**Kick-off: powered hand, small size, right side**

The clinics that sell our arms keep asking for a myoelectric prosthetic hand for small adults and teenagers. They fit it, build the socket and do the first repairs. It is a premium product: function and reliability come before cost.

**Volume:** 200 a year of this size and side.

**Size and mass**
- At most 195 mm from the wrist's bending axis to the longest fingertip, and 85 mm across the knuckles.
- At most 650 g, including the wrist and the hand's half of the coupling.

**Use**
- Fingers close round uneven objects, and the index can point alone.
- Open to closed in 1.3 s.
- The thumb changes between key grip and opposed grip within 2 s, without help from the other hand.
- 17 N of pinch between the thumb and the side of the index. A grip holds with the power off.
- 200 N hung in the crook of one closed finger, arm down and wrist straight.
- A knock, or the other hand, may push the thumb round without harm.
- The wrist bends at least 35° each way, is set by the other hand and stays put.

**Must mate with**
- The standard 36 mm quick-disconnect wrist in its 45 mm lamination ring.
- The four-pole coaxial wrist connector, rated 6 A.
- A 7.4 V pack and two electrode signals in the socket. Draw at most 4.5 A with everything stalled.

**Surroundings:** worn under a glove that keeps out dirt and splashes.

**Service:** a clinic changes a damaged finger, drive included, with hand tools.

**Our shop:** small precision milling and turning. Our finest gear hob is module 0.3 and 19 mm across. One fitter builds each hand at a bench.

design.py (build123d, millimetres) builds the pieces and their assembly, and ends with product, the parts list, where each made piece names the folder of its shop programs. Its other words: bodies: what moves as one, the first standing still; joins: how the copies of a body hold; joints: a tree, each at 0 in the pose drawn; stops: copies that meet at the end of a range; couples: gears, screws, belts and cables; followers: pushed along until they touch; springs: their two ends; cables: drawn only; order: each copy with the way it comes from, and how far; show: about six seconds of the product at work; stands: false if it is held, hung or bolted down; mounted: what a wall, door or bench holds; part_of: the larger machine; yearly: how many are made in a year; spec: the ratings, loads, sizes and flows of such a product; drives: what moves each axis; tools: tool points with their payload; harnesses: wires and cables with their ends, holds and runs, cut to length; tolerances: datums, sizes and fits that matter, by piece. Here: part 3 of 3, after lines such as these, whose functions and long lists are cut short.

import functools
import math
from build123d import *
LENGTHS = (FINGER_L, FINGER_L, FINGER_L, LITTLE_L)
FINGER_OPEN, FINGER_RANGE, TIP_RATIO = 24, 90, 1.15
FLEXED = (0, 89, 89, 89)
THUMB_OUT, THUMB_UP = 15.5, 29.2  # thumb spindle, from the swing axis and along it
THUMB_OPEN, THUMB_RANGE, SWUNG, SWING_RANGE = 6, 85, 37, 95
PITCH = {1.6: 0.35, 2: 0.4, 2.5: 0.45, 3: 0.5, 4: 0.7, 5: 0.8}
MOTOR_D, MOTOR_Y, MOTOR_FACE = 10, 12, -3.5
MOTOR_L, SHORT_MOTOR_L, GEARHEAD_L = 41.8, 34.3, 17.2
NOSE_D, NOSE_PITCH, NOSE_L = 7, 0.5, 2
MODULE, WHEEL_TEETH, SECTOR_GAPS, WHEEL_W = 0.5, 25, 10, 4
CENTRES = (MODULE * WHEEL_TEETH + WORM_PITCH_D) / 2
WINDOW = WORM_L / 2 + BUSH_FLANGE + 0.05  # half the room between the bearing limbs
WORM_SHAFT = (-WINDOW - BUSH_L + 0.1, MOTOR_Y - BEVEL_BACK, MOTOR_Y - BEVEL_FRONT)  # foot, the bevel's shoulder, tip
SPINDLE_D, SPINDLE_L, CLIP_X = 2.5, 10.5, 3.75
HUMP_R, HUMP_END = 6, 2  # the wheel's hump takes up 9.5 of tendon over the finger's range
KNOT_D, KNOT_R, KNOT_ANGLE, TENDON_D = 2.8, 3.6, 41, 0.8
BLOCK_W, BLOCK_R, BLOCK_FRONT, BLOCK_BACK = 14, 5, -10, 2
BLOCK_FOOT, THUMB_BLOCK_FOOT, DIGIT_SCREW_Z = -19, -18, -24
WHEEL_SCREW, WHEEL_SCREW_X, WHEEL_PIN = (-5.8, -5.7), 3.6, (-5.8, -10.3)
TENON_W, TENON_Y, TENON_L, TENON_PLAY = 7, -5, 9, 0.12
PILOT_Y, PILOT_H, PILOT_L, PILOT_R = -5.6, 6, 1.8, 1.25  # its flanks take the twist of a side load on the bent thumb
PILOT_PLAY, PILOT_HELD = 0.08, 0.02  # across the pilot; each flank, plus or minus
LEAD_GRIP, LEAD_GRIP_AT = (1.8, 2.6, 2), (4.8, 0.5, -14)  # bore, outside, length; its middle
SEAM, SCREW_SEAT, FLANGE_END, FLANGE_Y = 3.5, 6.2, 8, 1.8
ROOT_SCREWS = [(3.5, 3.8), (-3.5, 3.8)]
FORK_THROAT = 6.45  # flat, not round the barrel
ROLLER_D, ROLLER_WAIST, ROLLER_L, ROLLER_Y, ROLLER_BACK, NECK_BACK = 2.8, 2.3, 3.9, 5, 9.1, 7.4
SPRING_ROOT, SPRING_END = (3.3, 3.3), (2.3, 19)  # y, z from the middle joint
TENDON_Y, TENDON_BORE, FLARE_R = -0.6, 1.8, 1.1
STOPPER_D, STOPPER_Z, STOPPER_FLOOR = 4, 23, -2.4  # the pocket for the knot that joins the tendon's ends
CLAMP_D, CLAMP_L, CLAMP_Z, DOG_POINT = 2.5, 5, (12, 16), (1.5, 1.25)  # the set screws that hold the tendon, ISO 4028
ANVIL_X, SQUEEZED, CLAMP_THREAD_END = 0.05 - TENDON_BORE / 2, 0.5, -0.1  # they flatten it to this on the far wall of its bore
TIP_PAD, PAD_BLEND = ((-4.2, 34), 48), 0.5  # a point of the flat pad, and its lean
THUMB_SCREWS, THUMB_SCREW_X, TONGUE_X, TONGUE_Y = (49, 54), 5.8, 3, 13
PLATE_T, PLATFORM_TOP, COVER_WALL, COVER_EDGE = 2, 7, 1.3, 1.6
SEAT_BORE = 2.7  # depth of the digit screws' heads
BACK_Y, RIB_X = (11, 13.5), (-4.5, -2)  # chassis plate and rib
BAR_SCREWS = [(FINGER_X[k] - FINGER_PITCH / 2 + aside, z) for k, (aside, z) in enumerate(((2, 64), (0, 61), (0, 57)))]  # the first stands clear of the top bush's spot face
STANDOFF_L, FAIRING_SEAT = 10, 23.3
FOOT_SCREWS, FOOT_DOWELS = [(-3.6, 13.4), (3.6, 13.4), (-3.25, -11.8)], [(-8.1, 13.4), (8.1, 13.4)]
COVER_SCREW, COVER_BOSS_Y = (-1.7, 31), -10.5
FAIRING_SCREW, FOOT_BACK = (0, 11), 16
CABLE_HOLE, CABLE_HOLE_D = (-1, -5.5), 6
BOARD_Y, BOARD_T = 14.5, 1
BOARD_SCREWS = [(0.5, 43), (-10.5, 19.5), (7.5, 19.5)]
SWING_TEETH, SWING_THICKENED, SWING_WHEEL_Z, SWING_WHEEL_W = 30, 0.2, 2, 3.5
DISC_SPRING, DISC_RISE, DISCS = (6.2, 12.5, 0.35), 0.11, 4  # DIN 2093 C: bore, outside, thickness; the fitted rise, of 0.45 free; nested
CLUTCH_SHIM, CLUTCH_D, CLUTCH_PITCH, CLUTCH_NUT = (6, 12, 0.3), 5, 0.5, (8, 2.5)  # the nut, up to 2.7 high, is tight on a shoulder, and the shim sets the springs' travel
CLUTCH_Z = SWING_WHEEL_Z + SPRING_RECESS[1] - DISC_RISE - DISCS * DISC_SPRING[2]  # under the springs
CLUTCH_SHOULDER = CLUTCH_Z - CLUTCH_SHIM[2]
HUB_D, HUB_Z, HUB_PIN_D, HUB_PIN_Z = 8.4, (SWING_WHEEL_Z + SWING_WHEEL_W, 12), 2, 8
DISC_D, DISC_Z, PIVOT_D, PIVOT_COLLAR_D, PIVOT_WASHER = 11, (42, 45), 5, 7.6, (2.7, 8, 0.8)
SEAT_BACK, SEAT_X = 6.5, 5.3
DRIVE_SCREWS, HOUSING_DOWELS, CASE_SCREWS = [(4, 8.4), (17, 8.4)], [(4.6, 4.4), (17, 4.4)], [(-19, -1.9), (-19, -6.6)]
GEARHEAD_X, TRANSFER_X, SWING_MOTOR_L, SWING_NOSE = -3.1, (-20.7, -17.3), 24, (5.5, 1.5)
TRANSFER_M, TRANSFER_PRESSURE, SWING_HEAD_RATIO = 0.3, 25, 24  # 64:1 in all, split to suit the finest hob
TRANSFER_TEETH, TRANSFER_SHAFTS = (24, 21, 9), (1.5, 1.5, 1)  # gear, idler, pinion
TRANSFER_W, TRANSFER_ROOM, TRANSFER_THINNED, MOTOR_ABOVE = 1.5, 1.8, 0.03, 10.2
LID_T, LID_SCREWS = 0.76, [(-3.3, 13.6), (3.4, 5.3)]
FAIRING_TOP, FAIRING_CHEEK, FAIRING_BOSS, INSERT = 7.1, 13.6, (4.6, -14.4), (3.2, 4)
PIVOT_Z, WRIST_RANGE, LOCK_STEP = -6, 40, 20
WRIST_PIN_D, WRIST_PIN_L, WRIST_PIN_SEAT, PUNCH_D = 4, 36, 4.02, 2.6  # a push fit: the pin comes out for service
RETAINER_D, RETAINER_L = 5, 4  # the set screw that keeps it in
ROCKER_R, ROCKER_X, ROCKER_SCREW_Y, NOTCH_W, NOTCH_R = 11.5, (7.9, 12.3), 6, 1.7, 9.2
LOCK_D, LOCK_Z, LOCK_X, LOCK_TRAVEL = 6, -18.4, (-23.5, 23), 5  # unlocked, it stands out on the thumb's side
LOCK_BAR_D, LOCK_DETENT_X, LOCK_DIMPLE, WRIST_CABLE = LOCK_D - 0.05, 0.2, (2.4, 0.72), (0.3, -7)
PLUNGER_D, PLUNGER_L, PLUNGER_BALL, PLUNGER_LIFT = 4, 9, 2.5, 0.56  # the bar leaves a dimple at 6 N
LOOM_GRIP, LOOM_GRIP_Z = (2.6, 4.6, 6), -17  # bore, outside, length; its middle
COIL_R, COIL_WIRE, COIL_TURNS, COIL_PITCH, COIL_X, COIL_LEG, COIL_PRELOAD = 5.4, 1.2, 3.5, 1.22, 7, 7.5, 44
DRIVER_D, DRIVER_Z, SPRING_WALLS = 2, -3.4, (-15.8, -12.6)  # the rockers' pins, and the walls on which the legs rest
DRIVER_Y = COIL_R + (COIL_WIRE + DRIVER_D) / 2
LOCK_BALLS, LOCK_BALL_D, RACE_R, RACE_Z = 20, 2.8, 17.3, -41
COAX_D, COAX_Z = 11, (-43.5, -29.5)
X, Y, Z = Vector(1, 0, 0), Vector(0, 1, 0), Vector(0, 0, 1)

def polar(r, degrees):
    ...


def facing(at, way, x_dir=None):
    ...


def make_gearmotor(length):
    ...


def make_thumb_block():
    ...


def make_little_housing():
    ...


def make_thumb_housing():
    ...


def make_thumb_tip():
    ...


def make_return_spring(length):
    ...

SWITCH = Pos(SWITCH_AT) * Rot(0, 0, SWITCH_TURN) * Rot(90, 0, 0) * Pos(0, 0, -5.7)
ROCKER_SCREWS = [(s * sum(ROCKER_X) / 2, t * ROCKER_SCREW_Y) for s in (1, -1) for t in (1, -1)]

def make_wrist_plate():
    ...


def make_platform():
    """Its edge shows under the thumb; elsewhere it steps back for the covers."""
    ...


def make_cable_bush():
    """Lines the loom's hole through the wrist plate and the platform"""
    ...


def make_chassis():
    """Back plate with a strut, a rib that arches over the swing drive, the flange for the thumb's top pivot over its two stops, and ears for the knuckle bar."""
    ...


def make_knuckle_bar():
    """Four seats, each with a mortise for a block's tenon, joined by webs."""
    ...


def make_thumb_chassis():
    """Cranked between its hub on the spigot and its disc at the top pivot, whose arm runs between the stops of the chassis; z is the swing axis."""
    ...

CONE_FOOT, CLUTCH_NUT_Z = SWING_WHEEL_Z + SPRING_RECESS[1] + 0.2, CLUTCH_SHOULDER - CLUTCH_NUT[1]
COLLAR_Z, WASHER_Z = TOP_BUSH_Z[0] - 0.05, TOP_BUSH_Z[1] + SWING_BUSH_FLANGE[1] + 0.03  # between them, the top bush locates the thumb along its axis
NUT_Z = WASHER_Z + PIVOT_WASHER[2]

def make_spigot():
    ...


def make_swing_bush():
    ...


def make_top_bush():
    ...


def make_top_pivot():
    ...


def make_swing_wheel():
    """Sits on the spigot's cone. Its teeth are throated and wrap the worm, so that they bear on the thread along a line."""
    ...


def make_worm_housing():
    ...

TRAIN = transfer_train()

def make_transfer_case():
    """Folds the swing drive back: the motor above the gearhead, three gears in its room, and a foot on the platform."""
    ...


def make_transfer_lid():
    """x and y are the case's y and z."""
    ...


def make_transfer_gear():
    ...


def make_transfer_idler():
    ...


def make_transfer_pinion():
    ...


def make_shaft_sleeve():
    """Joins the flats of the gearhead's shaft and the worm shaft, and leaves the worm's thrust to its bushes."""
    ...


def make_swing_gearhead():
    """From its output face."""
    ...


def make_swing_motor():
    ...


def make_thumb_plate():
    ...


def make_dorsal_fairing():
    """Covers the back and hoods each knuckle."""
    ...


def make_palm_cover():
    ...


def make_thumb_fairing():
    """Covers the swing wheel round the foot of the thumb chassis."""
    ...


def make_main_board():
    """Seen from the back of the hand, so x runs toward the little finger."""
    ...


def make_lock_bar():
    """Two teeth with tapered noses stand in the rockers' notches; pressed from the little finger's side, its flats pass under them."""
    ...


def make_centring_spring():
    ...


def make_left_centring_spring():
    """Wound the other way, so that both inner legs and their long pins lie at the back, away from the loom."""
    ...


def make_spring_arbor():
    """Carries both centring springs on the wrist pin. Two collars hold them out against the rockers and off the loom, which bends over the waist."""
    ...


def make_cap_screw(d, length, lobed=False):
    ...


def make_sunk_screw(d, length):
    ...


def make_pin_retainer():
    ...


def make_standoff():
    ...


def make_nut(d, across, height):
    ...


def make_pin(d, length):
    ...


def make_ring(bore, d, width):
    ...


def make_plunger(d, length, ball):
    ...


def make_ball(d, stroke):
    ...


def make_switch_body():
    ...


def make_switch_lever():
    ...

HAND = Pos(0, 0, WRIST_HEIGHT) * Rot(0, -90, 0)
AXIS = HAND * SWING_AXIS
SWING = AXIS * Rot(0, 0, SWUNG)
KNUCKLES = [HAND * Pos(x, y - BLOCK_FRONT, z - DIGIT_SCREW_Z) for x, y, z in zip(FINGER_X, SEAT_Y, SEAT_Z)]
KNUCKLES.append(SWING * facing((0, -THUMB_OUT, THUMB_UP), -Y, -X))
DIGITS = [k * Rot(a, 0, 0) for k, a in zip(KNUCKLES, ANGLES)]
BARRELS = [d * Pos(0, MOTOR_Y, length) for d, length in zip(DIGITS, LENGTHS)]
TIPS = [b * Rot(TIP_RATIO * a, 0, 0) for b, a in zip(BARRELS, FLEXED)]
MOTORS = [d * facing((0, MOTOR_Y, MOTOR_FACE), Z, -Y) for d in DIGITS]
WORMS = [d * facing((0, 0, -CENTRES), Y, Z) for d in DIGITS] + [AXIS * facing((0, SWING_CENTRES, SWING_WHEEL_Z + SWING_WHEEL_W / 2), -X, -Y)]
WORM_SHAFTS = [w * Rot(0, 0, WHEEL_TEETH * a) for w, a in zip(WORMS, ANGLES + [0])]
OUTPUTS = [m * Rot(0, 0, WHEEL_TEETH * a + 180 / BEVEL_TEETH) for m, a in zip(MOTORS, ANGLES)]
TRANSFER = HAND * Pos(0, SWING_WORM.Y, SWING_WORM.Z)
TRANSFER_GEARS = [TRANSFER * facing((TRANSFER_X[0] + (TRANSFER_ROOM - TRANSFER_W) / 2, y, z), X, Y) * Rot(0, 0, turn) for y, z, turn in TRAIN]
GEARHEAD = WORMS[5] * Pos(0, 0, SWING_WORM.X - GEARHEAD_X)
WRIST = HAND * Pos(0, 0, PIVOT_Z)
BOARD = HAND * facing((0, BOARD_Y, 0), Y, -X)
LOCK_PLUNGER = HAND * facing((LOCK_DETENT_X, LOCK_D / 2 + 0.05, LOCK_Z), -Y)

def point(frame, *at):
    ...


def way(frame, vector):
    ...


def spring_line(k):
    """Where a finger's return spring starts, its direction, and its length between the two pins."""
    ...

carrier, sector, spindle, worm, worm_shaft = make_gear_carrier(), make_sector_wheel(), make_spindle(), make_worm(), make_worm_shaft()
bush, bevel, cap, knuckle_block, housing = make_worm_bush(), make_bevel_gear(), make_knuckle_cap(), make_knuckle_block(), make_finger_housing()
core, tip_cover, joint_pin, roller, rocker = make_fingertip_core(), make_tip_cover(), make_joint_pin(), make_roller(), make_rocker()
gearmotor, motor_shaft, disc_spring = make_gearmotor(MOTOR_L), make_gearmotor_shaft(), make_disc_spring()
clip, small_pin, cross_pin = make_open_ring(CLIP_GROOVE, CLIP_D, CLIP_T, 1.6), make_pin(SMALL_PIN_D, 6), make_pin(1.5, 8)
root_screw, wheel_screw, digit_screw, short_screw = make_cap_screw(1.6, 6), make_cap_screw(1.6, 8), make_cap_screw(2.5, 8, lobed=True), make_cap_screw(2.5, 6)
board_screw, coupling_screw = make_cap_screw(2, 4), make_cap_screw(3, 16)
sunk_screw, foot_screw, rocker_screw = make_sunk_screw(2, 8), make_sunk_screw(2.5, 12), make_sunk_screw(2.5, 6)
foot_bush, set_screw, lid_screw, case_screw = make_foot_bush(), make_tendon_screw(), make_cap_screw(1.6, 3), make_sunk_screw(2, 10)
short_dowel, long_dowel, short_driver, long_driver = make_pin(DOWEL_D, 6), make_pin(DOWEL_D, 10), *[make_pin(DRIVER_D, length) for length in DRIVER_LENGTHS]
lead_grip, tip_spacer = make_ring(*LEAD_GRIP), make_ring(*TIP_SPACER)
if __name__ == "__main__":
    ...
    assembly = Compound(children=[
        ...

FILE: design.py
        WRIST * facing((-WRIST_PIN_L / 2, 0, 0), X) * make_pin(WRIST_PIN_D, WRIST_PIN_L),  # Wrist pin-1
        WRIST * facing((-WRIST_PIN_L / 2 - RETAINER_L, 0, 0), -X) * make_pin_retainer(),  # Pin retainer-1
        HAND * Pos(0, 0, LOCK_Z) * make_lock_bar(),  # Lock bar-1
        HAND * Pos(0, 0, LOCK_Z - 6.6) * make_pin(2, 5),  # Stop pin-1
        LOCK_PLUNGER * make_plunger(PLUNGER_D, PLUNGER_L, PLUNGER_BALL),  # Lock plunger-1
        LOCK_PLUNGER * make_ball(PLUNGER_BALL, PLUNGER_LIFT),  # Lock plunger ball-1
        WRIST * facing((0, 0, 0), X) * make_spring_arbor(),  # Spring arbor-1
        WRIST * make_centring_spring(),  # Centring spring-1
        WRIST * make_left_centring_spring(),  # Left centring spring-1
        *[WRIST * Pos(s * sum(ROCKER_X) / 2, 0, 0) * rocker for s in (1, -1)],  # Rocker
        *[WRIST * facing((s * (ROCKER_X[1] - 0.1), -DRIVER_Y, DRIVER_Z), -s * X) * short_driver for s in (1, -1)],  # Short driver pin
        *[WRIST * facing((s * (ROCKER_X[1] - 0.1), DRIVER_Y, DRIVER_Z), -s * X) * long_driver for s in (1, -1)],  # Long driver pin
        *[HAND * Pos(x, y, PLATE_T) * rocker_screw for x, y in ROCKER_SCREWS],  # Rocker screw
        HAND * make_wrist_plate(),  # Wrist plate-1
        HAND * make_platform(),  # Platform-1
        HAND * Pos(*CABLE_HOLE, 0) * make_cable_bush(),  # Cable bush-1
        HAND * make_chassis(),  # Chassis-1
        *[HAND * Pos(x, y, 0) * long_dowel for x, y in FOOT_DOWELS],  # Foot dowel
        *[HAND * facing((x, y, 0), -Z) * foot_screw for x, y in FOOT_SCREWS],  # Foot screw
        HAND * make_knuckle_bar(),  # Knuckle bar-1
        *[HAND * facing((x, BACK_Y[0], z), Y) * short_screw for x, z in BAR_SCREWS[::2]],  # Bar screw
        HAND * facing((BAR_SCREWS[1][0], BACK_Y[0], BAR_SCREWS[1][1]), Y) * make_standoff(),  # Standoff-1
        BOARD * make_main_board(),  # Main board-1
        *[BOARD * Pos(-x, z, BOARD_T) * board_screw for x, z in BOARD_SCREWS],  # Board screw
        HAND * make_dorsal_fairing(),  # Dorsal fairing-1
        HAND * facing((BAR_SCREWS[1][0], FAIRING_SEAT, BAR_SCREWS[1][1]), Y) * short_screw,  # Upper fairing screw-1
        HAND * facing((FAIRING_SCREW[0], FOOT_BACK + 3.8, FAIRING_SCREW[1]), Y) * sunk_screw,  # Lower fairing screw-1
        HAND * make_palm_cover(),  # Palm cover-1
        HAND * facing((COVER_SCREW[0], COVER_BOSS_Y - 1.4, COVER_SCREW[1]), -Y) * make_cap_screw(2.5, 6, lobed=True),  # Cover screw-1
        HAND * SWITCH * make_switch_body(),  # Switch body-1
        HAND * SWITCH * make_switch_lever(),  # Switch lever-1
        HAND * make_thumb_fairing(),  # Thumb fairing-1
        HAND * Pos(*FAIRING_BOSS, PLATFORM_TOP) * make_ring(2, *INSERT),  # Fairing insert-1
        HAND * facing((*FAIRING_BOSS, 0), -Z) * make_sunk_screw(2, 12),  # Thumb fairing screw-1
        HAND * make_worm_housing(),  # Worm housing-1
        *[HAND * Pos(x, y, 0) * short_dowel for x, y in HOUSING_DOWELS],  # Housing dowel
        WORMS[5] * Pos(0, 0, WORM_SHAFT[1]) * make_shaft_sleeve(),  # Shaft sleeve-1
        TRANSFER * make_transfer_case(),  # Transfer case-1
        GEARHEAD * make_swing_gearhead(),  # Swing gearhead-1
        GEARHEAD * motor_shaft,  # Swing gearhead output-1
        TRANSFER_GEARS[0] * make_pin(TRANSFER_SHAFTS[0], 15.45),  # Swing gearhead input-1
        TRANSFER * facing((TRANSFER_X[1], 0, MOTOR_ABOVE), X) * make_swing_motor(),  # Swing motor-1
        TRANSFER_GEARS[2] * make_pin(TRANSFER_SHAFTS[2], 6.2),  # Swing motor shaft-1
        TRANSFER_GEARS[0] * make_transfer_gear(),  # Transfer gear-1
        TRANSFER_GEARS[1] * make_transfer_idler(),  # Transfer idler-1
        TRANSFER_GEARS[2] * make_transfer_pinion(),  # Transfer pinion-1
        TRANSFER * facing((TRANSFER_X[1], *TRAIN[1][:2]), -X) * make_pin(TRANSFER_SHAFTS[1], 4),  # Idler pin-1
        TRANSFER * facing((TRANSFER_X[0] - LID_T, 0, 0), X, Y) * make_transfer_lid(),  # Transfer lid-1
        *[TRANSFER * facing((TRANSFER_X[0] - LID_T, y, z), -X) * lid_screw for y, z in LID_SCREWS],  # Lid screw
        *[HAND * facing((x, y, 0), -Z) * case_screw for x, y in CASE_SCREWS],  # Case screw
        *[HAND * facing((x, y, 0), -Z) * sunk_screw for x, y in DRIVE_SCREWS],  # Drive screw
        AXIS * make_swing_bush(),  # Swing bush-1
        SWING * make_spigot(),  # Spigot-1
        AXIS * Pos(0, 0, SWING_WHEEL_Z) * Rot(0, 0, 90) * make_swing_wheel(),  # Swing wheel-1
        *[SWING * Pos(0, 0, CLUTCH_Z + k * DISC_SPRING[2]) * disc_spring for k in reversed(range(DISCS))],  # Clutch spring
        SWING * Pos(0, 0, CLUTCH_SHOULDER) * make_ring(*CLUTCH_SHIM),  # Clutch shim-1
        SWING * Pos(0, 0, CLUTCH_NUT_Z) * make_nut(CLUTCH_D, *CLUTCH_NUT),  # Clutch nut-1
        SWING * make_thumb_chassis(),  # Thumb chassis-1
        SWING * facing((-4, 0, HUB_PIN_Z), X) * make_pin(HUB_PIN_D, 8),  # Hub pin-1
        SWING * make_top_pivot(),  # Top pivot-1
        AXIS * make_top_bush(),  # Top bush-1
        SWING * Pos(0, 0, WASHER_Z) * make_ring(*PIVOT_WASHER),  # Pivot washer-1
        SWING * Pos(0, 0, NUT_Z) * make_nut(2.5, 5, 2),  # Pivot nut-1
        *[k * knuckle_block for k in KNUCKLES[:4]],  # Knuckle block
        *[k * facing((0, BLOCK_FRONT + SEAT_BORE, DIGIT_SCREW_Z), -Y) * digit_screw for k in KNUCKLES[:4]],  # Digit screw

        KNUCKLES[4] * make_thumb_block(),  # Thumb block-1
        SWING * facing((0, SEAT_BACK, THUMB_UP - PILOT_Y), Y) * make_sunk_screw(2.5, 8),  # Thumb block screw-1
        KNUCKLES[4] * make_thumb_plate(),  # Thumb plate-1
        *[k * Pos(LEAD_GRIP_AT) * Pos(0, 0, -LEAD_GRIP[2] / 2) * lead_grip for k in KNUCKLES],  # Lead grommet
        *[k * sector for k in KNUCKLES],  # Sector wheel
        *[k * facing((WHEEL_SCREW_X, *WHEEL_SCREW), X) * wheel_screw for k in KNUCKLES],  # Wheel screw
        *[k * facing((-4, *WHEEL_PIN), X) * cross_pin for k in KNUCKLES],  # Wheel pin
        *[k * facing((0, 0, 0), X) * spindle for k in KNUCKLES],  # Spindle
        *[k * facing((s * (CLIP_X + 0.05), 0, 0), s * X, Y) * clip for k in DIGITS for s in (1, -1)],  # Spindle clip
        *[d * carrier for d in DIGITS],  # Gear carrier
        *[w * facing((0, 0, WINDOW), -Z) * bush for w in WORMS],  # Worm bush
        *[w * Pos(0, 0, -WINDOW) * foot_bush for w in WORMS],  # Foot bush
        *[w * worm for w in WORM_SHAFTS],  # Worm
        *[w * worm_shaft for w in WORM_SHAFTS],  # Worm shaft
        *[w * facing((0, 0, MOTOR_Y), -Z, X) * bevel for w in WORM_SHAFTS[:5]],  # Worm bevel
        *[m * Pos(0, 0, -CENTRES - MOTOR_FACE) * bevel for m in OUTPUTS],  # Motor bevel
        *[MOTORS[k] * gearmotor for k in (0, 1, 2, 4)],  # Gearmotor
        *[OUTPUTS[k] * motor_shaft for k in (0, 1, 2, 4)],  # Gearmotor shaft
        MOTORS[3] * make_gearmotor(SHORT_MOTOR_L),  # Short gearmotor-1
        OUTPUTS[3] * motor_shaft,  # Short gearmotor shaft-1
        *[d * cap for d in DIGITS],  # Knuckle cap
        *[d * housing for d in DIGITS[:3]],  # Finger housing
        DIGITS[3] * make_little_housing(),  # Little housing-1
        DIGITS[4] * make_thumb_housing(),  # Thumb housing-1
        *[d * Pos(x, y, SCREW_SEAT) * root_screw for d in DIGITS for x, y in ROOT_SCREWS],  # Root screw
        DIGITS[4] * make_thumb_tip(),  # Thumb tip-1
        *[DIGITS[4] * facing((TONGUE_X, TONGUE_Y, z), X) * tip_spacer for z in THUMB_SCREWS],  # Tip spacer
        *[DIGITS[4] * facing((THUMB_SCREW_X, TONGUE_Y, z), X) * sunk_screw for z in THUMB_SCREWS],  # Thumb tip screw
        *[b * facing((0, ROLLER_Y - MOTOR_Y, -ROLLER_BACK), X) * roller for b in BARRELS],  # Roller
        *[b * facing((-3, ROLLER_Y - MOTOR_Y, -ROLLER_BACK), X) * small_pin for b in BARRELS],  # Roller pin
        *[b * facing((-3, *SPRING_ROOT), X) * small_pin for b in BARRELS],  # Barrel pin
        *[b * facing((0, 0, 0), X) * joint_pin for b in BARRELS],  # Joint pin
        *[t * core for t in TIPS],  # Fingertip core
        *[t * facing((-3, *SPRING_END), X) * small_pin for t in TIPS],  # Anchor pin
        *[t * facing((ANVIL_X + SQUEEZED + CLAMP_L, TENDON_Y, z), X) * set_screw for t in TIPS for z in CLAMP_Z],  # Tendon screw
        facing(*spring_line(0)[:2]) * make_return_spring(spring_line(0)[2]),  # Index spring-1
        *[facing(*spring_line(k)[:2]) * make_return_spring(spring_line(1)[2]) for k in (1, 2, 3)],  # Return spring
        TIPS[0] * tip_cover,  # Index tip cover-1
        *[t * tip_cover for t in TIPS[1:]],  # Tip cover
    ])


# ---- Product

def made(folder, material, finish, **more):
    return {"folder": folder, "material": material, "finish": finish, **more}


def bought(name, material, finish, grams, **more):
    return {"bought": name, "material": material, "finish": finish, "grams": grams, **more}


def thread(male, d, pitch, start, end):
    return {"male": male, "d": d, "pitch": pitch, "from": list(start), "to": list(end)}


def copies(name, *numbers):
    return [f"{name}-{n}" for n in numbers]


def put(what, frame=None, *moves):
    """A step of the order; the moves lead from the copy's place outward, in that frame."""
    step = {"put": [what] if isinstance(what, str) else what}
    if len(moves) == 1:
        step.update({"from": way(frame, moves[0].normalized()), "travel": round(moves[0].length, 1)})
    elif moves:
        step["path"] = [way(frame, move) for move in moves]
    return step


ALUMINIUM, STAINLESS, STEEL, BRONZE, ACETAL = "aluminium 7075-T6", "stainless steel 303", "alloy steel 42CrMo4", "phosphor bronze", "acetal (POM)"
HARD_STAINLESS = "stainless steel 420"  # like the 42CrMo4, it comes hardened and tempered
CASE_STEEL, SHEET = "case-hardening steel 16MnCr5", "stainless steel 304"
SATIN, BLACK, NYLON, RUBBER = "#c9c9d0 anodised", "#26262c anodised", "#232328 plastic", "black rubber"
GEARMOTOR = "coreless DC gear motor 10 x 42, 4.5 V 1.5 W, three-stage head 64:1, 0.15 N m, D shaft"
SHORT_GEARMOTOR = "coreless DC gear motor 10 x 34, 4.5 V 1.4 W, three-stage head 64:1, 0.15 N m, D shaft"
SWING_MOTOR = "coreless DC motor 10 x 24, 4.5 V 1.5 W, shaft 1, nose M5.5x0.5"
SWING_GEARHEAD = "planetary gearbox 10 x 14, two-stage 24:1, steel, 0.07 N m rated, 0.15 N m peak, with input shaft"
QUICK_WRIST = "prosthetic quick-disconnect wrist, 36 ball-lock coupling in a 45 lamination ring, twist release, detent brake 1.4 N m"
COAX = "four-pole coaxial wrist connector (slip ring), 7.4 V 6 A"
SLIDE_SWITCH = "slide switch SPDT, 8.5 x 3.7, 2 mm travel, lever 2"
PLUNGER = "ball plunger M4 x 9, slot, steel, 4 to 9 N"
NOSE = [thread(True, NOSE_D, NOSE_PITCH, (0, 0, 0), (0, 0, -NOSE_L))]
SMALL_PIN = bought("coiled spring pin ISO 8750 1 x 6", "spring steel", "steel", 0.03)

pieces = {
    "Forearm end": made("forearm_end", "PA12", "#d9a077 plastic"),
    "Wrist base": made("wrist_base", ALUMINIUM, BLACK),
    "Wrist collar": made("wrist_collar", "PA12", "#0e0e11 paint"),
    "Lock bar": made("lock_bar", HARD_STAINLESS, "blackened steel"),
    "Centring spring": made("centring_spring", "spring steel", "blackened steel", flexible=True),
    "Left centring spring": made("left_centring_spring", "spring steel", "blackened steel", flexible=True),
    "Spring arbor": made("spring_arbor", ACETAL, "black plastic"),
    "Cable bush": made("cable_bush", ACETAL, "black plastic"),
    "Rocker": made("rocker", STEEL, "blackened steel"),
    "Wrist plate": made("wrist_plate", ALUMINIUM, SATIN),
    "Platform": made("platform", ALUMINIUM, SATIN),
    "Chassis": made("chassis", ALUMINIUM, SATIN),
    "Knuckle bar": made("knuckle_bar", ALUMINIUM, SATIN),
    "Main board": made("main_board", "FR4", "green"),
    "Dorsal fairing": made("dorsal_fairing", "PA12", NYLON),
    "Palm cover": made("palm_cover", "PA12", NYLON),
    "Thumb fairing": made("thumb_fairing", "PA12", NYLON),
    "Worm housing": made("worm_housing", ALUMINIUM, BLACK),
    "Shaft sleeve": made("shaft_sleeve", HARD_STAINLESS, "stainless steel"),
    "Transfer case": made("transfer_case", ALUMINIUM, BLACK),
    "Transfer lid": made("transfer_lid", SHEET, "stainless steel"),
    "Transfer gear": made("transfer_gear", STAINLESS, "stainless steel"),
    "Transfer idler": made("transfer_idler", BRONZE, "bronze"),
    "Transfer pinion": made("transfer_pinion", STAINLESS, "stainless steel"),
    "Swing bush": made("swing_bush", BRONZE, "bronze"),
    "Top bush": made("top_bush", BRONZE, "bronze"),
    "Spigot": made("spigot", HARD_STAINLESS, "stainless steel"),
    "Swing wheel": made("swing_wheel", BRONZE, "bronze"),
    "Thumb chassis": made("thumb_chassis", ALUMINIUM, SATIN),
    "Top pivot": made("top_pivot", HARD_STAINLESS, "stainless steel"),
    "Knuckle block": made("knuckle_block", ALUMINIUM, SATIN),
    "Thumb block": made("thumb_block", ALUMINIUM, SATIN),
    "Thumb plate": made("thumb_plate", "PA12", "#696c70 plastic"),
    "Sector wheel": made("sector_wheel", "bronze CuNi15Sn8", "bronze"),  # age-hardened to a yield of at least 700 MPa
    "Spindle": made("spindle", HARD_STAINLESS, "stainless steel"),
    "Gear carrier": made("gear_carrier", HARD_STAINLESS, "#dedee2 stainless steel"),
    "Worm bush": made("worm_bush", BRONZE, "bronze"),
    "Foot bush": made("foot_bush", BRONZE, "bronze"),
    "Worm": made("worm", CASE_STEEL, "steel"),
    "Worm shaft": made("worm_shaft", HARD_STAINLESS, "stainless steel"),
    "Worm bevel": made("bevel_gear", STEEL, "steel"),
    "Motor bevel": made("bevel_gear", STEEL, "steel"),
    "Knuckle cap": made("knuckle_cap", "PA6", NYLON),
    "Finger housing": made("finger_housing", ALUMINIUM, BLACK),
    "Little housing": made("little_housing", ALUMINIUM, BLACK),
    "Thumb housing": made("thumb_housing", ALUMINIUM, BLACK),
    "Thumb tip": made("thumb_tip", "rubber EPDM", RUBBER),
    "Tip spacer": made("tip_spacer", STAINLESS, "stainless steel"),
    "Roller": made("roller", ACETAL, "white plastic"),
    "Joint pin": made("joint_pin", HARD_STAINLESS, "stainless steel"),
    "Fingertip core": made("fingertip_core", ALUMINIUM, BLACK),
    "Index spring": made("index_spring", "spring steel", "steel"),  # the same part as the return spring, at its length in a straight finger
    "Return spring": made("return_spring", "spring steel", "steel"),
    "Index tip cover": made("tip_cover", "rubber EPDM", "#d8cfc2 plastic"),  # a pale conductive rubber for touch screens
    "Tip cover": made("tip_cover", "rubber EPDM", RUBBER),
    "Gearmotor": bought(GEARMOTOR, "steel", "blackened steel", 17.8, threads=NOSE),
    "Gearmotor shaft": bought(GEARMOTOR, "steel", "steel", 0.2),
    "Short gearmotor": bought(SHORT_GEARMOTOR, "steel", "blackened steel", 14.8, threads=NOSE),
    "Short gearmotor shaft": bought(SHORT_GEARMOTOR, "steel", "steel", 0.2),
    "Swing motor": bought(SWING_MOTOR, "steel", "blackened steel", 8.8, threads=[thread(True, SWING_NOSE[0], NOSE_PITCH, (0, 0, 0), (0, 0, -SWING_NOSE[1]))]),
    "Swing motor shaft": bought(SWING_MOTOR, "steel", "steel", 0.04),
    "Swing gearhead": bought(SWING_GEARHEAD, "steel", "blackened steel", 7, threads=[
        thread(True, SWING_NOSE[0], NOSE_PITCH, (0, 0, GEARHEAD_X - TRANSFER_X[1]), (0, 0, GEARHEAD_X - TRANSFER_X[1] + SWING_NOSE[1]))]),
    "Swing gearhead output": bought(SWING_GEARHEAD, "steel", "steel", 0.2),
    "Swing gearhead input": bought(SWING_GEARHEAD, "steel", "steel", 0.2),
    "Socket ring": bought(QUICK_WRIST, "stainless steel", "stainless steel", 70),
    "Coupling": bought(QUICK_WRIST, "steel", "blackened steel", 95),
    "Coaxial plug": bought(COAX, "pom", "brass", 5),
    "Coaxial socket": bought(COAX, "pom", "black plastic", 4),
    "Switch body": bought(SLIDE_SWITCH, "zinc steel", "blackened steel", 0.24),
    "Switch lever": bought(SLIDE_SWITCH, "pom", "black plastic", 0.04),
    "Lock plunger": bought(PLUNGER, "mild steel", "blackened steel", 0.67, threads=[thread(True, PLUNGER_D, PITCH[PLUNGER_D], (0, 0, -PLUNGER_L), (0, 0, 0))]),
    "Lock plunger ball": bought(PLUNGER, "hardened steel", "hardened steel", 0.064),
    "Clutch spring": bought("disc spring DIN 2093 C, 12.5 x 6.2 x 0.35, pressed to 0.46 high, 150 N", "spring steel 51CrV4", "blackened steel", 0.25),
    "Clutch shim": bought("shim ring DIN 988 6 x 12 x 0.3, hardened", "hardened steel", "hardened steel", 0.2),
    "Pivot washer": bought("large washer DIN 9021 M2.5, 2.7 x 8 x 0.8", "stainless steel", "stainless steel", 0.28),
    "Fairing insert": bought("knurled heat-set threaded insert M2, 3.2 x 4", "brass", "brass", 0.17, threads=[thread(False, 2, PITCH[2], (0, 0, 0), (0, 0, INSERT[1]))]),
    **{name: bought(f"hexalobular socket head screw ISO 14579 M2.5 x {length}, T8", "stainless steel", "stainless steel", grams, threads=[thread(True, 2.5, PITCH[2.5], (0, 0, 0), (0, 0, -length))])
       for name, length, grams in (("Digit screw", 8, 0.55), ("Cover screw", 6, 0.48))},
    "Standoff": bought("male-female hexagon standoff M2.5 x 10 + 6, 5 across flats, stainless steel", "stainless steel", "stainless steel", 1.74, threads=[
        thread(True, 2.5, PITCH[2.5], (0, 0, 0), (0, 0, -6)), thread(False, 2.5, PITCH[2.5], (0, 0, STANDOFF_L), (0, 0, STANDOFF_L - 5))]),
    "Lead grommet": bought("chloroprene cable sleeve, bore 1.8, wall 0.4, cut to 2", "rubber", RUBBER, 0.01),
    "Loom grommet": bought("chloroprene cable sleeve, bore 2.6, wall 1, cut to 6", "rubber", RUBBER, 0.09),
    "Clutch nut": {"bought": "ISO4035 M5x0.5", "finish": "stainless steel"},
    "Spindle clip": {"bought": "DIN6799 1.9", "finish": "stainless steel"},
    "Pin retainer": {"bought": "ISO4026 M5x4", "finish": "blackened steel"},
    "Idler pin": {"bought": "ISO2338 1.5x4"},
    **{name: bought(f"hardened dowel pin {size}, steel, ISO 8734", "hardened steel", "hardened steel", grams) for name, size, grams in (
        ("Housing dowel", "2.5 m6 x 6", 0.23), ("Foot dowel", "2.5 m6 x 10", 0.38), ("Short driver pin", "2 m6 x 8", 0.2), ("Long driver pin", "2 m6 x 12", 0.29),
        ("Wrist pin", "4 m6 x 36", 3.5))},
    "Stop pin": bought("coiled spring pin ISO 8750 2 x 5", "spring steel", "steel", 0.07),
    "Hub pin": bought("coiled spring pin ISO 8750 2 x 8", "spring steel", "steel", 0.13),
    "Wheel pin": bought("coiled spring pin ISO 8750 1.5 x 8", "spring steel", "steel", 0.08),
    "Roller pin": SMALL_PIN,
    "Barrel pin": SMALL_PIN,
    "Anchor pin": SMALL_PIN,
    "Pivot nut": {"bought": "ISO4032 M2.5", "finish": "stainless steel"},
    "Root screw": {"bought": "ISO4762 M1.6x6", "finish": "blackened steel"},
    "Tendon screw": bought("hexagon socket set screw with dog point ISO 4028 M2.5 x 5", "steel", "blackened steel", 0.14,
                           threads=[thread(True, CLAMP_D, PITCH[CLAMP_D], (0, 0, 0), (0, 0, DOG_POINT[1] - CLAMP_L))]),
    **{name: {"bought": size, "finish": "stainless steel"} for name, size in {
        "Wheel screw": "ISO4762 M1.6x8", "Lid screw": "ISO4762 M1.6x3", "Bar screw": "ISO4762 M2.5x6", "Case screw": "ISO10642 M2x10",
        "Board screw": "ISO4762 M2x4", "Coupling screw": "ISO4762 M3x16", "Upper fairing screw": "ISO4762 M2.5x6",
        "Lower fairing screw": "ISO10642 M2x8", "Drive screw": "ISO10642 M2x8", "Thumb tip screw": "ISO10642 M2x8", "Thumb fairing screw": "ISO10642 M2x12",
        "Foot screw": "ISO10642 M2.5x12", "Rocker screw": "ISO10642 M2.5x6", "Thumb block screw": "ISO10642 M2.5x8"}.items()},
}

CLUTCH_SPRINGS = copies("Clutch spring", *range(1, DISCS + 1))
bodies = {
    "socket": ["Forearm end-1", "Socket ring-1", "Coaxial plug-1"],
    "wrist": ["Coupling-1", "Coaxial socket-1", *copies("Coupling screw", 1, 2, 3, 4), "Wrist base-1", "Loom grommet-1", "Wrist collar-1",
              "Wrist pin-1", "Pin retainer-1", "Stop pin-1", "Lock plunger-1", "Spring arbor-1", "Centring spring-1", "Left centring spring-1"],
    "lock bar": ["Lock bar-1"],
    "lock ball": ["Lock plunger ball-1"],
    "palm": ["Wrist plate-1", *copies("Rocker", 1, 2), *copies("Rocker screw", 1, 2, 3, 4), "Platform-1", "Cable bush-1", "Chassis-1", *copies("Foot screw", 1, 2, 3), "Knuckle bar-1",
             *copies("Bar screw", 1, 2), "Standoff-1", "Main board-1", *copies("Board screw", 1, 2, 3), "Dorsal fairing-1", "Upper fairing screw-1", "Lower fairing screw-1", "Palm cover-1",
             "Cover screw-1", "Switch body-1", "Thumb fairing-1", "Fairing insert-1", "Thumb fairing screw-1", "Worm housing-1", "Worm bush-6", "Foot bush-6",
             "Transfer case-1", "Transfer lid-1", "Idler pin-1", "Swing motor-1", "Swing gearhead-1", "Swing bush-1", "Top bush-1", *copies("Digit screw", 1, 2, 3, 4),
             *[f"{name}-{n}" for name in ("Short driver pin", "Long driver pin", "Foot dowel", "Housing dowel", "Drive screw", "Case screw", "Lid screw") for n in (1, 2)]],
    "switch lever": ["Switch lever-1"],
    "swing motor": ["Swing motor shaft-1", "Transfer pinion-1"],
    "swing idler": ["Transfer idler-1"],
    "swing input": ["Swing gearhead input-1", "Transfer gear-1"],
    "swing worm": ["Worm-6", "Worm shaft-6", "Shaft sleeve-1", "Swing gearhead output-1"],
    "swing wheel": ["Swing wheel-1"],
    "thumb base": ["Thumb chassis-1", "Spigot-1", *CLUTCH_SPRINGS, "Clutch shim-1", "Clutch nut-1", "Hub pin-1", "Top pivot-1", "Pivot washer-1", "Pivot nut-1",
                   "Thumb block screw-1", "Thumb plate-1"],
}
joins = [
    ["Coaxial plug-1", "Forearm end-1", "glue"], ["Loom grommet-1", "Wrist base-1", "glue"],
    ["Coaxial socket-1", "Coupling-1", "glue"], ["Wrist collar-1", "Wrist base-1", "glue"],
    ["Stop pin-1", "Wrist base-1", "press"], ["Switch body-1", "Palm cover-1", "glue"], ["Swing bush-1", "Platform-1", "press"], ["Top bush-1", "Chassis-1", "press"],
    ["Worm bush-6", "Worm housing-1", "press"], ["Foot bush-6", "Worm housing-1", "press"],
    ["Worm-6", "Worm shaft-6", "glue"], ["Shaft sleeve-1", "Worm shaft-6", "glue"], ["Idler pin-1", "Transfer case-1", "glue"],  # retaining compound
    ["Transfer pinion-1", "Swing motor shaft-1", "glue"], ["Transfer gear-1", "Swing gearhead input-1", "glue"],
    *[[f"{pin} dowel-{n}", "Platform-1", "press"] for pin in ("Foot", "Housing") for n in (1, 2)],
    *[[f"{pin} driver pin-{n}", f"Rocker-{n}", "glue"] for pin in ("Short", "Long") for n in (1, 2)],  # retaining compound
    ["Hub pin-1", "Spigot-1", "press"], ["Hub pin-1", "Thumb chassis-1", "press"], ["Top pivot-1", "Thumb chassis-1", "press"], ["Thumb plate-1", "Thumb block-1", "glue"],
    ["Cable bush-1", "Platform-1", "press"], ["Cable bush-1", "Wrist plate-1", "press"],
    ["Fairing insert-1", "Thumb fairing-1", "press"],  # melted in
    ["Socket ring-1", "Forearm end-1", "glue"],  # laminated in
]


def joint(name, kind, on, moves, frame, axis, **more):
    return {"name": name, "type": kind, "on": on, "moves": moves, "at": point(frame, 0, 0, 0), "axis": way(frame, axis), **more}


joints = [
    joint("wrist rotation", "hinge", "socket", "wrist", HAND * Pos(0, 0, RACE_Z), Z, holds_by=["Coupling-1", "Socket ring-1"]),
    joint("wrist lock", "slide", "wrist", "lock bar", HAND * Pos(0, 0, LOCK_Z), X, range=[0, LOCK_TRAVEL], holds_by=["Lock plunger ball-1", "Lock bar-1"]),
    joint("lock detent", "slide", "wrist", "lock ball", LOCK_PLUNGER, -Z, range=[0, PLUNGER_LIFT]),
    joint("wrist flexion", "hinge", "wrist", "palm", WRIST, X, range=[-WRIST_RANGE, WRIST_RANGE], after={"wrist lock": LOCK_TRAVEL}, holds_by=["Lock bar-1", "Rocker-1"]),
    joint("switch", "slide", "palm", "switch lever", HAND * SWITCH * Pos(0, 0, 1.75), X, range=[0, 2]),
    joint("thumb swing", "hinge", "palm", "swing wheel", AXIS, Z, range=[-SWUNG, SWING_RANGE - SWUNG]),
    joint("thumb slip", "hinge", "swing wheel", "thumb base", AXIS * Pos(0, 0, CONE_FOOT), Z, range=[-SWUNG, SWING_RANGE - SWUNG], holds_by=["Clutch spring-1", "Swing wheel-1"]),
    joint("swing worm", "hinge", "palm", "swing worm", WORMS[5], Z),
    *[joint(name, "hinge", "palm", name, frame, -Z) for name, frame in zip(("swing input", "swing idler", "swing motor"), TRANSFER_GEARS)],
]
stops = [{"joint": "wrist lock", "at": at, "between": ["Lock bar-1", "Stop pin-1"]} for at in (0, LOCK_TRAVEL)]
stops += [{"joint": "wrist flexion", "at": at, "between": ["Wrist plate-1", "Wrist collar-1"]} for at in (-WRIST_RANGE, WRIST_RANGE)]
stops += [{"joint": name, "at": at - SWUNG, "between": ["Thumb chassis-1", "Chassis-1"]} for name in ("thumb swing", "thumb slip") for at in (0, SWING_RANGE)]
followers = [{"joint": "lock detent", "between": ["Lock plunger ball-1", "Lock bar-1"], "toward": -1}]
couples = [{"follows": "swing worm", "drive": "thumb swing", "ratio": -SWING_TEETH, "between": ["Worm-6", "Swing wheel-1"]},
           {"follows": "swing input", "drive": "swing worm", "ratio": SWING_HEAD_RATIO, "between": ["Swing gearhead input-1", "Swing gearhead output-1"], "unit": True},
           {"follows": "swing idler", "drive": "swing input", "ratio": -TRANSFER_TEETH[0] / TRANSFER_TEETH[1], "between": ["Transfer idler-1", "Transfer gear-1"]},
           {"follows": "swing motor", "drive": "swing idler", "ratio": -TRANSFER_TEETH[1] / TRANSFER_TEETH[2], "between": ["Transfer pinion-1", "Transfer idler-1"]}]
# Peak: 0.15 N m at the gearhead, 92% through the bevels, and 30% through the worm and its bushes in grease (friction 0.1). The worms lock, so no drive has a brake.
# Speed: the motors run free at 22,000 rpm on 7.4 V for the second that a move takes; under load the PWM brings them down to their 4.5 V.
drives = [{"joint": "thumb swing", "by": ["Swing motor-1", "Swing motor shaft-1"], "rated": 0.6, "peak": 1.3, "speed": 68}]
springs = [{"copy": name, "from": ["wrist", point(WRIST, s * (COIL_X - COIL_TURNS * COIL_PITCH), COIL_R, -COIL_LEG)],
            "to": ["palm", point(WRIST, s * COIL_X, -COIL_R, -COIL_LEG)]} for name, s in (("Centring spring-1", 1), ("Left centring spring-1", -1))]
tendons, digit_groups, fingertips = [], [], []

NAMES = ("index", "middle", "ring", "little", "thumb")
CASES = ("Gearmotor-1", "Gearmotor-2", "Gearmotor-3", "Short gearmotor-1", "Gearmotor-4")
HOUSINGS = (*copies("Finger housing", 1, 2, 3), "Little housing-1", "Thumb housing-1")
BLOCKS = (*copies("Knuckle block", 1, 2, 3, 4), "Thumb block-1")
COVERS = ("Index tip cover-1", *copies("Tip cover", 1, 2, 3))
RETURNS = ("Index spring-1", *copies("Return spring", 1, 2, 3))

for k, name in enumerate(NAMES):
    n, digit, knuckle, case, shell = k + 1, DIGITS[k], KNUCKLES[k], CASES[k], HOUSINGS[k]
    output, base = case.replace("-", " shaft-"), "palm" if k < 4 else "thumb base"
    clips, screws, clamps = (copies(piece, 2 * n - 1, 2 * n) for piece in ("Spindle clip", "Root screw", "Tendon screw"))
    bushes, anchor = [f"Foot bush-{n}", f"Worm bush-{n}"], f"Anchor pin-{n}"
    # A digit opens until its carrier meets the block. It closes until it stalls on the work or the hand: the range ends at the usual grip
    travel = [-FLEXED[k], FINGER_RANGE - FLEXED[k]] if k < 4 else [0, THUMB_RANGE]
    bodies[base] += [BLOCKS[k], f"Sector wheel-{n}", f"Wheel screw-{n}", f"Wheel pin-{n}", f"Lead grommet-{n}"]
    bodies[name] = [shell, f"Gear carrier-{n}", *bushes, case, f"Knuckle cap-{n}", *screws, f"Spindle-{n}", *clips]
    bodies[f"{name} worm"] = [f"Worm-{n}", f"Worm shaft-{n}", f"Worm bevel-{n}"]
    bodies[f"{name} output"] = [output, f"Motor bevel-{n}"]
    joins += [[bush, f"Gear carrier-{n}", "press"] for bush in bushes] + [[f"Wheel pin-{n}", piece, "press"] for piece in (BLOCKS[k], f"Sector wheel-{n}")]
    joins += [[f"Worm-{n}", f"Worm shaft-{n}", "glue"], [f"Worm bevel-{n}", f"Worm shaft-{n}", "glue"], [f"Motor bevel-{n}", output, "glue"]]  # retaining compound; the flats carry the torque
    joins.append([f"Lead grommet-{n}", BLOCKS[k], "glue"])
    stops.append({"joint": name, "at": travel[0], "between": [f"Gear carrier-{n}", BLOCKS[k]]})
    joints += [joint(name, "hinge", base, name, knuckle, X, range=travel),
               joint(f"{name} worm", "hinge", name, f"{name} worm", WORMS[k], Z),
               joint(f"{name} output", "hinge", name, f"{name} output", MOTORS[k], Z)]
    couples += [{"follows": f"{name} worm", "drive": name, "ratio": WHEEL_TEETH, "between": [f"Worm-{n}", f"Sector wheel-{n}"]},
                {"follows": f"{name} output", "drive": f"{name} worm", "ratio": 1, "between": [f"Motor bevel-{n}", f"Worm bevel-{n}"]}]
    drives.append({"joint": name, "by": [case, output], "rated": 0.48, "peak": 0.98, "speed": 82})
    steps = [put(f"Gear carrier-{n}"), put(bushes[0], digit, 2.2 * Y, -10 * Z), put(bushes[1], digit, -2.2 * Y, -10 * Z), put(f"Worm-{n}", digit, -10 * Z),
             put(f"Worm shaft-{n}", digit, 25 * Y), put(f"Worm bevel-{n}", digit, 12 * Y),
             {"group": f"{name} motor", "steps": [put([case, output]), put(f"Motor bevel-{n}", digit, -6 * Z)]}, put(f"@{name} motor", digit, 14 * Z),
             put(f"Sector wheel-{n}", digit, 6 * Z, -25 * Y), put(f"Spindle-{n}", digit, 12 * X), put(clips, digit, -8 * Y),
             put(f"Knuckle cap-{n}", digit, 18 * Y), put(shell, digit, 40 * Z), put(screws, digit, 6.5 * Z, -8 * Y)]
    if k < 4:
        tip = TIPS[k]
        start, along, length = spring_line(k)
        bodies[name] += [f"Roller-{n}", f"Roller pin-{n}", f"Barrel pin-{n}", f"Joint pin-{n}"]
        bodies[f"{name} tip"] = [f"Fingertip core-{n}", anchor, *clamps, RETURNS[k], COVERS[k]]
        joins += [[f"{pin}-{n}", shell, "press"] for pin in ("Roller pin", "Barrel pin", "Joint pin")]
        joins += [[anchor, f"Fingertip core-{n}", "press"], [COVERS[k], f"Fingertip core-{n}", "glue"]]
        joints.append(joint(f"{name} tip", "hinge", name, f"{name} tip", tip, X, range=[round(TIP_RATIO * a, 2) for a in travel]))
        stops.append({"joint": f"{name} tip", "at": round(TIP_RATIO * travel[0], 2), "between": [f"Fingertip core-{n}", shell]})
        couples.append({"follows": f"{name} tip", "drive": name, "ratio": TIP_RATIO, "cable": True})  # the mean of 1.35 when straight and 1.0 when bent
        springs.append({"copy": RETURNS[k], "from": [name, list(start)], "to": [f"{name} tip", list(start + along * length)]})
        # One pre-stretched braided cord, doubled: its knot goes into the wheel's keyhole before the spindle.
        # Its two ends are knotted to length in the core's pocket and clamped before the cover goes on.
        tendons += [{"d": TENDON_D, "finish": "#b9bab0 plastic", "through": [
            ["palm", point(knuckle, x, *polar(HUMP_R + TENDON_D / 2, KNOT_ANGLE)[::-1]), way(knuckle * Rot(90 - KNOT_ANGLE, 0, 0), Z)],
            [name, point(digit, x, 6.3, 7), way(digit, Z)], [name, point(digit, x, ROLLER_Y + (ROLLER_WAIST + TENDON_D) / 2, LENGTHS[k] - ROLLER_BACK), way(digit, Z)],
            [f"{name} tip", point(tip, x, TENDON_Y, FORK_THROAT + FLARE_R), way(tip, Z)],
            *[[f"{name} tip", point(tip, ANVIL_X + SQUEEZED / 2, TENDON_Y + x, z), way(tip, Z)] for z in (CLAMP_Z[0], STOPPER_Z)]]} for x in (-0.42, 0.42)]
        steps += [put(f"Roller-{n}", digit, -6 * Y), put([f"Roller pin-{n}", f"Barrel pin-{n}"], digit, 12 * X)]
        fingertips += [{"group": f"{name} tip", "steps": [put(f"Fingertip core-{n}"), put(anchor, tip, 12 * X), put(RETURNS[k], tip, 10 * Y), put(clamps, tip, 8 * X), put(COVERS[k], tip, 24 * Z)]},
                       put(f"@{name} tip", tip, 3.2 * Z, 16 * Y), put(f"Joint pin-{n}", digit, -18 * X)]
    else:
        bodies[name] += ["Thumb tip-1", *copies("Tip spacer", 1, 2), *copies("Thumb tip screw", 1, 2)]
        steps += [put("Thumb tip-1", digit, 26 * Z), put(copies("Tip spacer", 1, 2), digit, 8 * X), put(copies("Thumb tip screw", 1, 2), digit, 12 * X)]
    steps += [put(BLOCKS[k], knuckle, -16 * Z), put(f"Lead grommet-{n}", knuckle, -10 * Z), put(f"Wheel pin-{n}", knuckle, -14 * X), put(f"Wheel screw-{n}", knuckle, 14 * X)]
    digit_groups.append({"group": name, "steps": steps})

order = [
    {"group": "wrist", "steps": [
        put("Wrist base-1"), put("Loom grommet-1", HAND, -14 * Z), put("Wrist collar-1", HAND, 26 * Z), put("Lock bar-1", HAND, 45 * X), put("Stop pin-1", HAND, -8 * Z),
        put(["Lock plunger-1", "Lock plunger ball-1"], HAND, 22 * Y)]},
    {"group": "springs", "steps": [put("Spring arbor-1"), put("Centring spring-1", HAND, 7 * X), put("Left centring spring-1", HAND, -7 * X)]},
    *digit_groups,
    {"group": "thumb base", "steps": [
        put("Thumb chassis-1"), put("Top pivot-1", SWING, 6 * Z),
        {"group": "spigot", "steps": [put("Spigot-1"), *[put(name, SWING, -12 * Z) for name in ("Swing wheel-1", *CLUTCH_SPRINGS, "Clutch shim-1", "Clutch nut-1")]]},
        put("@spigot", SWING, -8 * Z), put("Hub pin-1", SWING, 14 * X), put("@thumb", SWING, -12 * Y), put("Thumb block screw-1", SWING, 10 * Y), put("Thumb plate-1", SWING, -5 * X)]},
    {"group": "worm housing", "steps": [put("Worm housing-1"), put("Worm bush-6", HAND, 2.2 * X, -8 * Y), put("Foot bush-6", HAND, -2.2 * X, -8 * Y)]},
    {"group": "chassis", "steps": [put("Chassis-1"), put("Top bush-1", AXIS, 18 * Z)]},
    {"group": "swing drive", "steps": [
        put("Transfer case-1"), put(["Swing gearhead-1", "Swing gearhead input-1", "Swing gearhead output-1"], HAND, 8 * X), put(["Swing motor-1", "Swing motor shaft-1"], HAND, 22 * X),
        *[put(name, HAND, -6 * X) for name in ("Idler pin-1", "Transfer gear-1", "Transfer pinion-1", "Transfer idler-1", "Transfer lid-1", copies("Lid screw", 1, 2))]]},

    {"group": "palm", "steps": [
        put("Wrist plate-1"), put(copies("Rocker", 1, 2), HAND, -5 * Z), put(copies("Rocker screw", 1, 2, 3, 4), HAND, 8 * Z), put("Platform-1", HAND, 5 * Z),
        put(copies("Housing dowel", 1, 2), HAND, -20 * Z), put("Cable bush-1", HAND, 10 * Z), put("Swing bush-1", AXIS, 8 * Z), put("@worm housing", HAND, 8 * Z),
        put(copies("Drive screw", 1, 2), HAND, -20 * Z), put("@thumb base", AXIS, 7 * Z, -45 * Y),
        put("Worm-6", HAND, 0.9 * Y, 8 * Z, 15 * Y), put("Worm shaft-6", HAND, -20 * X), put("Shaft sleeve-1", HAND, -6 * X),
        put("@swing drive", HAND, -30 * X), *[put(screw, HAND, -20 * Z) for screw in copies("Case screw", 1, 2)],
        put("@chassis", AXIS, 8 * Z, 2.5 * Y, -45 * X), put(copies("Foot dowel", 1, 2), HAND, -20 * Z), put(copies("Foot screw", 1, 2, 3), HAND, -20 * Z),
        *[put([f"Short driver pin-{n}", f"Long driver pin-{n}"], HAND, s * 12 * X) for n, s in ((1, 1), (2, -1))],
        put("Pivot washer-1", AXIS, 14 * Z), put("Pivot nut-1", AXIS, 14 * Z), put("Knuckle bar-1", HAND, 15 * Z), put([*copies("Bar screw", 1, 2), "Standoff-1"], HAND, 10 * Y),
        {"group": "thumb fairing", "steps": [put("Thumb fairing-1"), put("Fairing insert-1", HAND, -6 * Z)]},
        put("@thumb fairing", AXIS, -20 * Y), put("Thumb fairing screw-1", HAND, -20 * Z), put("Main board-1", HAND, 15 * Y), put(copies("Board screw", 1, 2, 3), HAND, 8 * Y),
        *[step for k in range(4) for step in (put(f"@{NAMES[k]}", HAND, 40 * Z), put(f"Digit screw-{k + 1}", HAND, -50 * Y), *fingertips[3 * k:3 * k + 3])]]},
    {"group": "coupling", "steps": [put(["Coupling-1", "Socket ring-1"]), put("Coaxial socket-1", HAND, -20 * Z)]},
    {"group": "hand", "steps": [
        put("@wrist"), put("@coupling", HAND, -10 * Z), put(copies("Coupling screw", 1, 2, 3, 4), HAND, -30 * Z),
        put("@springs", HAND, 18 * Z), put("@palm", HAND, 20 * Z), put("Wrist pin-1", HAND, -45 * X), put("Pin retainer-1", HAND, -8 * X),
        {"group": "palm cover", "steps": [put("Palm cover-1"), put(["Switch body-1", "Switch lever-1"], HAND * SWITCH, -12 * Z)]},
        put("@palm cover", HAND, -6 * Y, -45 * X), put("Cover screw-1", HAND, -10 * Y), put("Dorsal fairing-1", HAND, 35 * Y),
        put(["Upper fairing screw-1", "Lower fairing screw-1"], HAND, 26 * Y)]},
    put("Forearm end-1"), put("Coaxial plug-1", HAND, 28 * Z), put("@hand", HAND, 22 * Z),
]


# Supply: 7.4 V, 3.7 A with all six motors stalled, from the protected cells in the socket, with two electrode signals, through the coaxial slip ring to J1 and a 4 A fuse.
# VM, 7.4 V, comes from a load switch that the slide switch (J8) works: it cuts all drives. 3.3 V, 20 mA, feeds the radio module, the motion sensor and the converter that reads VM.
# Three dual bridges drive the motors, 0.45 A rated: fingers on J2 to J5, thumb on J6, thumb swing on J7.
# PWM at 100 kHz, its duty set from VM, gives a stalled motor a mean of 0.91 A with peaks of 1.12 A; the bridges' own trip, at 1.33 A, is only a guard.
# There are no encoders or brakes: each shunt tells a stall, which is cut after 0.1 s, and the worms hold the grip. The thumb swing meets its stops at the rated current.
# A watchdog puts the bridges to sleep if the program hangs.
def place(frame, at, **ways):
    return {"at": point(frame, *at), **{key: way(frame, vector) for key, vector in ways.items()}}


def socket(number, **more):
    return {"board": "Main board-1", "ref": f"J{number}", **more}


def sleeved(*via):
    return {"via": list(via), "cover": "sleeve"}


def motor_wires(name):
    return [[f"{name.upper()}_{end}", f"motor.{n}", f"board.{n}", f"AWG30 flex {colour}", 0.91] for n, end, colour in ((1, "A", "red"), (2, "B", "black"))]


def digit_leads(k, plugged, *onward):
    """From the motor's rear face down the housing's channel, past the spindle where they bend least, and along the block's groove."""
    digit, knuckle, outward = DIGITS[k], KNUCKLES[k], (X - Y).normalized()
    rear = MOTOR_FACE + (SHORT_MOTOR_L if k == 3 else MOTOR_L)
    inner = ["motor", round(rear + 24.4, 1), point(digit, 4.1, 8.2, rear - 3), point(digit, 4.1, 8.2, 5), point(digit, 5.7, 6, 0.3), point(digit, 5.7, 2.5, -0.6), "block"]
    return {"name": f"{NAMES[k].title()} leads", "after": f"Lead grommet-{k + 1}", "wires": motor_wires(NAMES[k]),
            "ends": {"motor": {"on": CASES[k], "by": "lead", **place(digit, (0.5, MOTOR_Y - 0.5, rear + 0.6), out=outward, row=Z.cross(outward))},
                     "board": socket(k + 2, after=plugged, fitted_in_place=True, keyed="by the length of its leads")},
            "holds": {"block": {"by": f"Lead grommet-{k + 1}", **place(knuckle, LEAD_GRIP_AT, along=-Z)}},
            "runs": [inner, sleeved("block", *onward, "board")]}


harnesses = [
    *[digit_leads(k, f"Digit screw-{k + 1}", length, point(KNUCKLES[k], 4.5, 5, -17.5)) for k, length in enumerate((31, 25, 21, 22))],
    digit_leads(4, "Board screw-1", 45, point(KNUCKLES[4], 4.9, 0.6, -19), point(HAND, 1.5, 3, 33), point(HAND, -3.25, 2, 41), point(HAND, -9, 2, 43)),  # a slack bow takes up the swing
    {"name": "Swing leads", "after": "Board screw-1", "wires": motor_wires("swing"),
     "ends": {"motor": {"on": "Swing motor-1", "by": "lead", **place(HAND, (3.5, 3, 24.3), out=-X, row=Y)}, "board": socket(7, keyed="by the length of its leads")},
     "runs": [sleeved("motor", 30, point(HAND, -5, 1, 24.2), point(HAND, -8, 1.5, 32), "board")]},
    {"name": "Switch leads", "after": "Switch body-1", "wires": [["GATE", "switch.1", "board.1", "AWG30 PTFE white", 0.001], ["GND", "switch.2", "board.2", "AWG30 PTFE black", 0.001]],
     "ends": {"switch": {"on": "Switch body-1", "by": "solder", "pitch": 2.5, **place(HAND * SWITCH, (1.25, 0, -3.2), out=Y, row=X)}, "board": socket(8, keyed="by its white lead")},
     "runs": [["switch", 60, point(HAND, -22, -6, 30), point(HAND, -22, 0, 44), "board"]]},
    {"name": "Wrist loom", "after": "Coupling screw-1",
     "ends": {"coax": {"on": "Coaxial socket-1", "by": "lead", "pitch": 1.3, **place(HAND, (0.3, -3.8, COAX_Z[1]), out=Z, row=X)}, "board": socket(1, after="Wrist pin-1", fitted_in_place=True)},
     "holds": {"base": {"by": "Loom grommet-1", **place(HAND, (*WRIST_CABLE, LOOM_GRIP_Z), along=Z)}},
     "runs": [sleeved("coax", 13, "base", 59, point(HAND, 0, -4.6, PIVOT_Z), point(HAND, *CABLE_HOLE, 4), point(HAND, -7, -7, 18), point(HAND, -11, -7, 28), "board")],
     "wires": [["OPEN", "coax.1", "board.1", "AWG26 PTFE white", 0.001], ["GND", "coax.2", "board.2", "AWG24 PTFE black", 3.7],
               ["CLOSE", "coax.3", "board.3", "AWG26 PTFE yellow", 0.001], ["VBAT", "coax.4", "board.4", "AWG24 PTFE red", 3.7]]},
]
OPEN = {name: -FLEXED[k] for k, name in enumerate(NAMES[:4])}


def pilot_flanks(play):
    return [(s * (TENON_W - play) / 2, 0) for s in (1, -1)] + [(0, s * (PILOT_H - play) / 2) for s in (1, -1)]


# The thumb block's pilot and its pocket are each finished in one set-up.
PILOT_MIDDLE = THUMB_BLOCK_FOOT - PILOT_L / 2
tolerances = {
    "Thumb block": {"features": [{"at": [u, PILOT_Y + v, PILOT_MIDDLE], "place": PILOT_HELD} for u, v in pilot_flanks(PILOT_PLAY)]},
    "Thumb chassis": {"features": [{"at": [u, -PILOT_MIDDLE - THUMB_OUT, THUMB_UP - PILOT_Y + v], "place": PILOT_HELD} for u, v in pilot_flanks(0)]},
}

product = {
    "name": "Myoelectric prosthetic hand",
    "yearly": 200,  # of this size and side
    "pieces": pieces, "bodies": bodies, "joins": joins, "joints": joints, "stops": stops, "couples": couples, "followers": followers,
    "springs": springs, "drives": drives, "cables": tendons, "harnesses": harnesses, "order": order, "tolerances": tolerances,
    "tools": [{"on": "Index tip cover-1", "at": point(TIPS[0], 0, *TIP_PAD[0]), "payload_kg": 0.5}],
    "show": [
        {"move": {"index": 75, "thumb swing": 15}, "seconds": 1},
        {"move": {"thumb": 79.5}, "seconds": 1},  # lateral pinch
        {"move": {**OPEN, "thumb": 0}, "seconds": 1.1},  # open hand
        {"move": {"thumb swing": -35}, "seconds": 0.8},  # thumb opposed
        {"move": {"index": 44.5, "middle": 46 - FLEXED[1], "ring": 0, "little": 0, "thumb": 41}, "seconds": 1.1},  # tripod pinch
        {"move": {"wrist lock": LOCK_TRAVEL}, "seconds": 0.3},  # the other hand sets the wrist
        {"move": {"wrist flexion": WRIST_RANGE, "wrist rotation": 40}, "seconds": 0.8},
        {"move": {"wrist flexion": 0, "wrist rotation": 0}, "seconds": 0.8},
        {"move": {"wrist lock": 0, "index": 0, "thumb": 0, "thumb swing": 0}, "seconds": 0.6},
        {"move": {"middle": 0}, "seconds": 0.6},  # pointing
    ],
    "stands": False, "mounted": ["Forearm end-1"], "part_of": "prosthetic arm",
    "spec": {"grams": 660, "volts": 7.4,  # 572 g with the flexion wrist, and an estimated 88 g of socket
             "loads": [{"joint": "index", "newton_metres": 0.98}, {"joint": "thumb swing", "newton_metres": 1.3},
                       {"on": "Thumb tip-1", "newtons": 17, "way": way(DIGITS[4], Y), "at": point(DIGITS[4], 0, 6.5, 57)},  # lateral pinch, where the thumb meets the index at 75 degrees
                       {"on": "Finger housing-2", "newtons": 200, "way": way(HAND, Z), "at": point(DIGITS[1], 0, 4.9, 12)}]},  # static limit in the crook of one finger
}
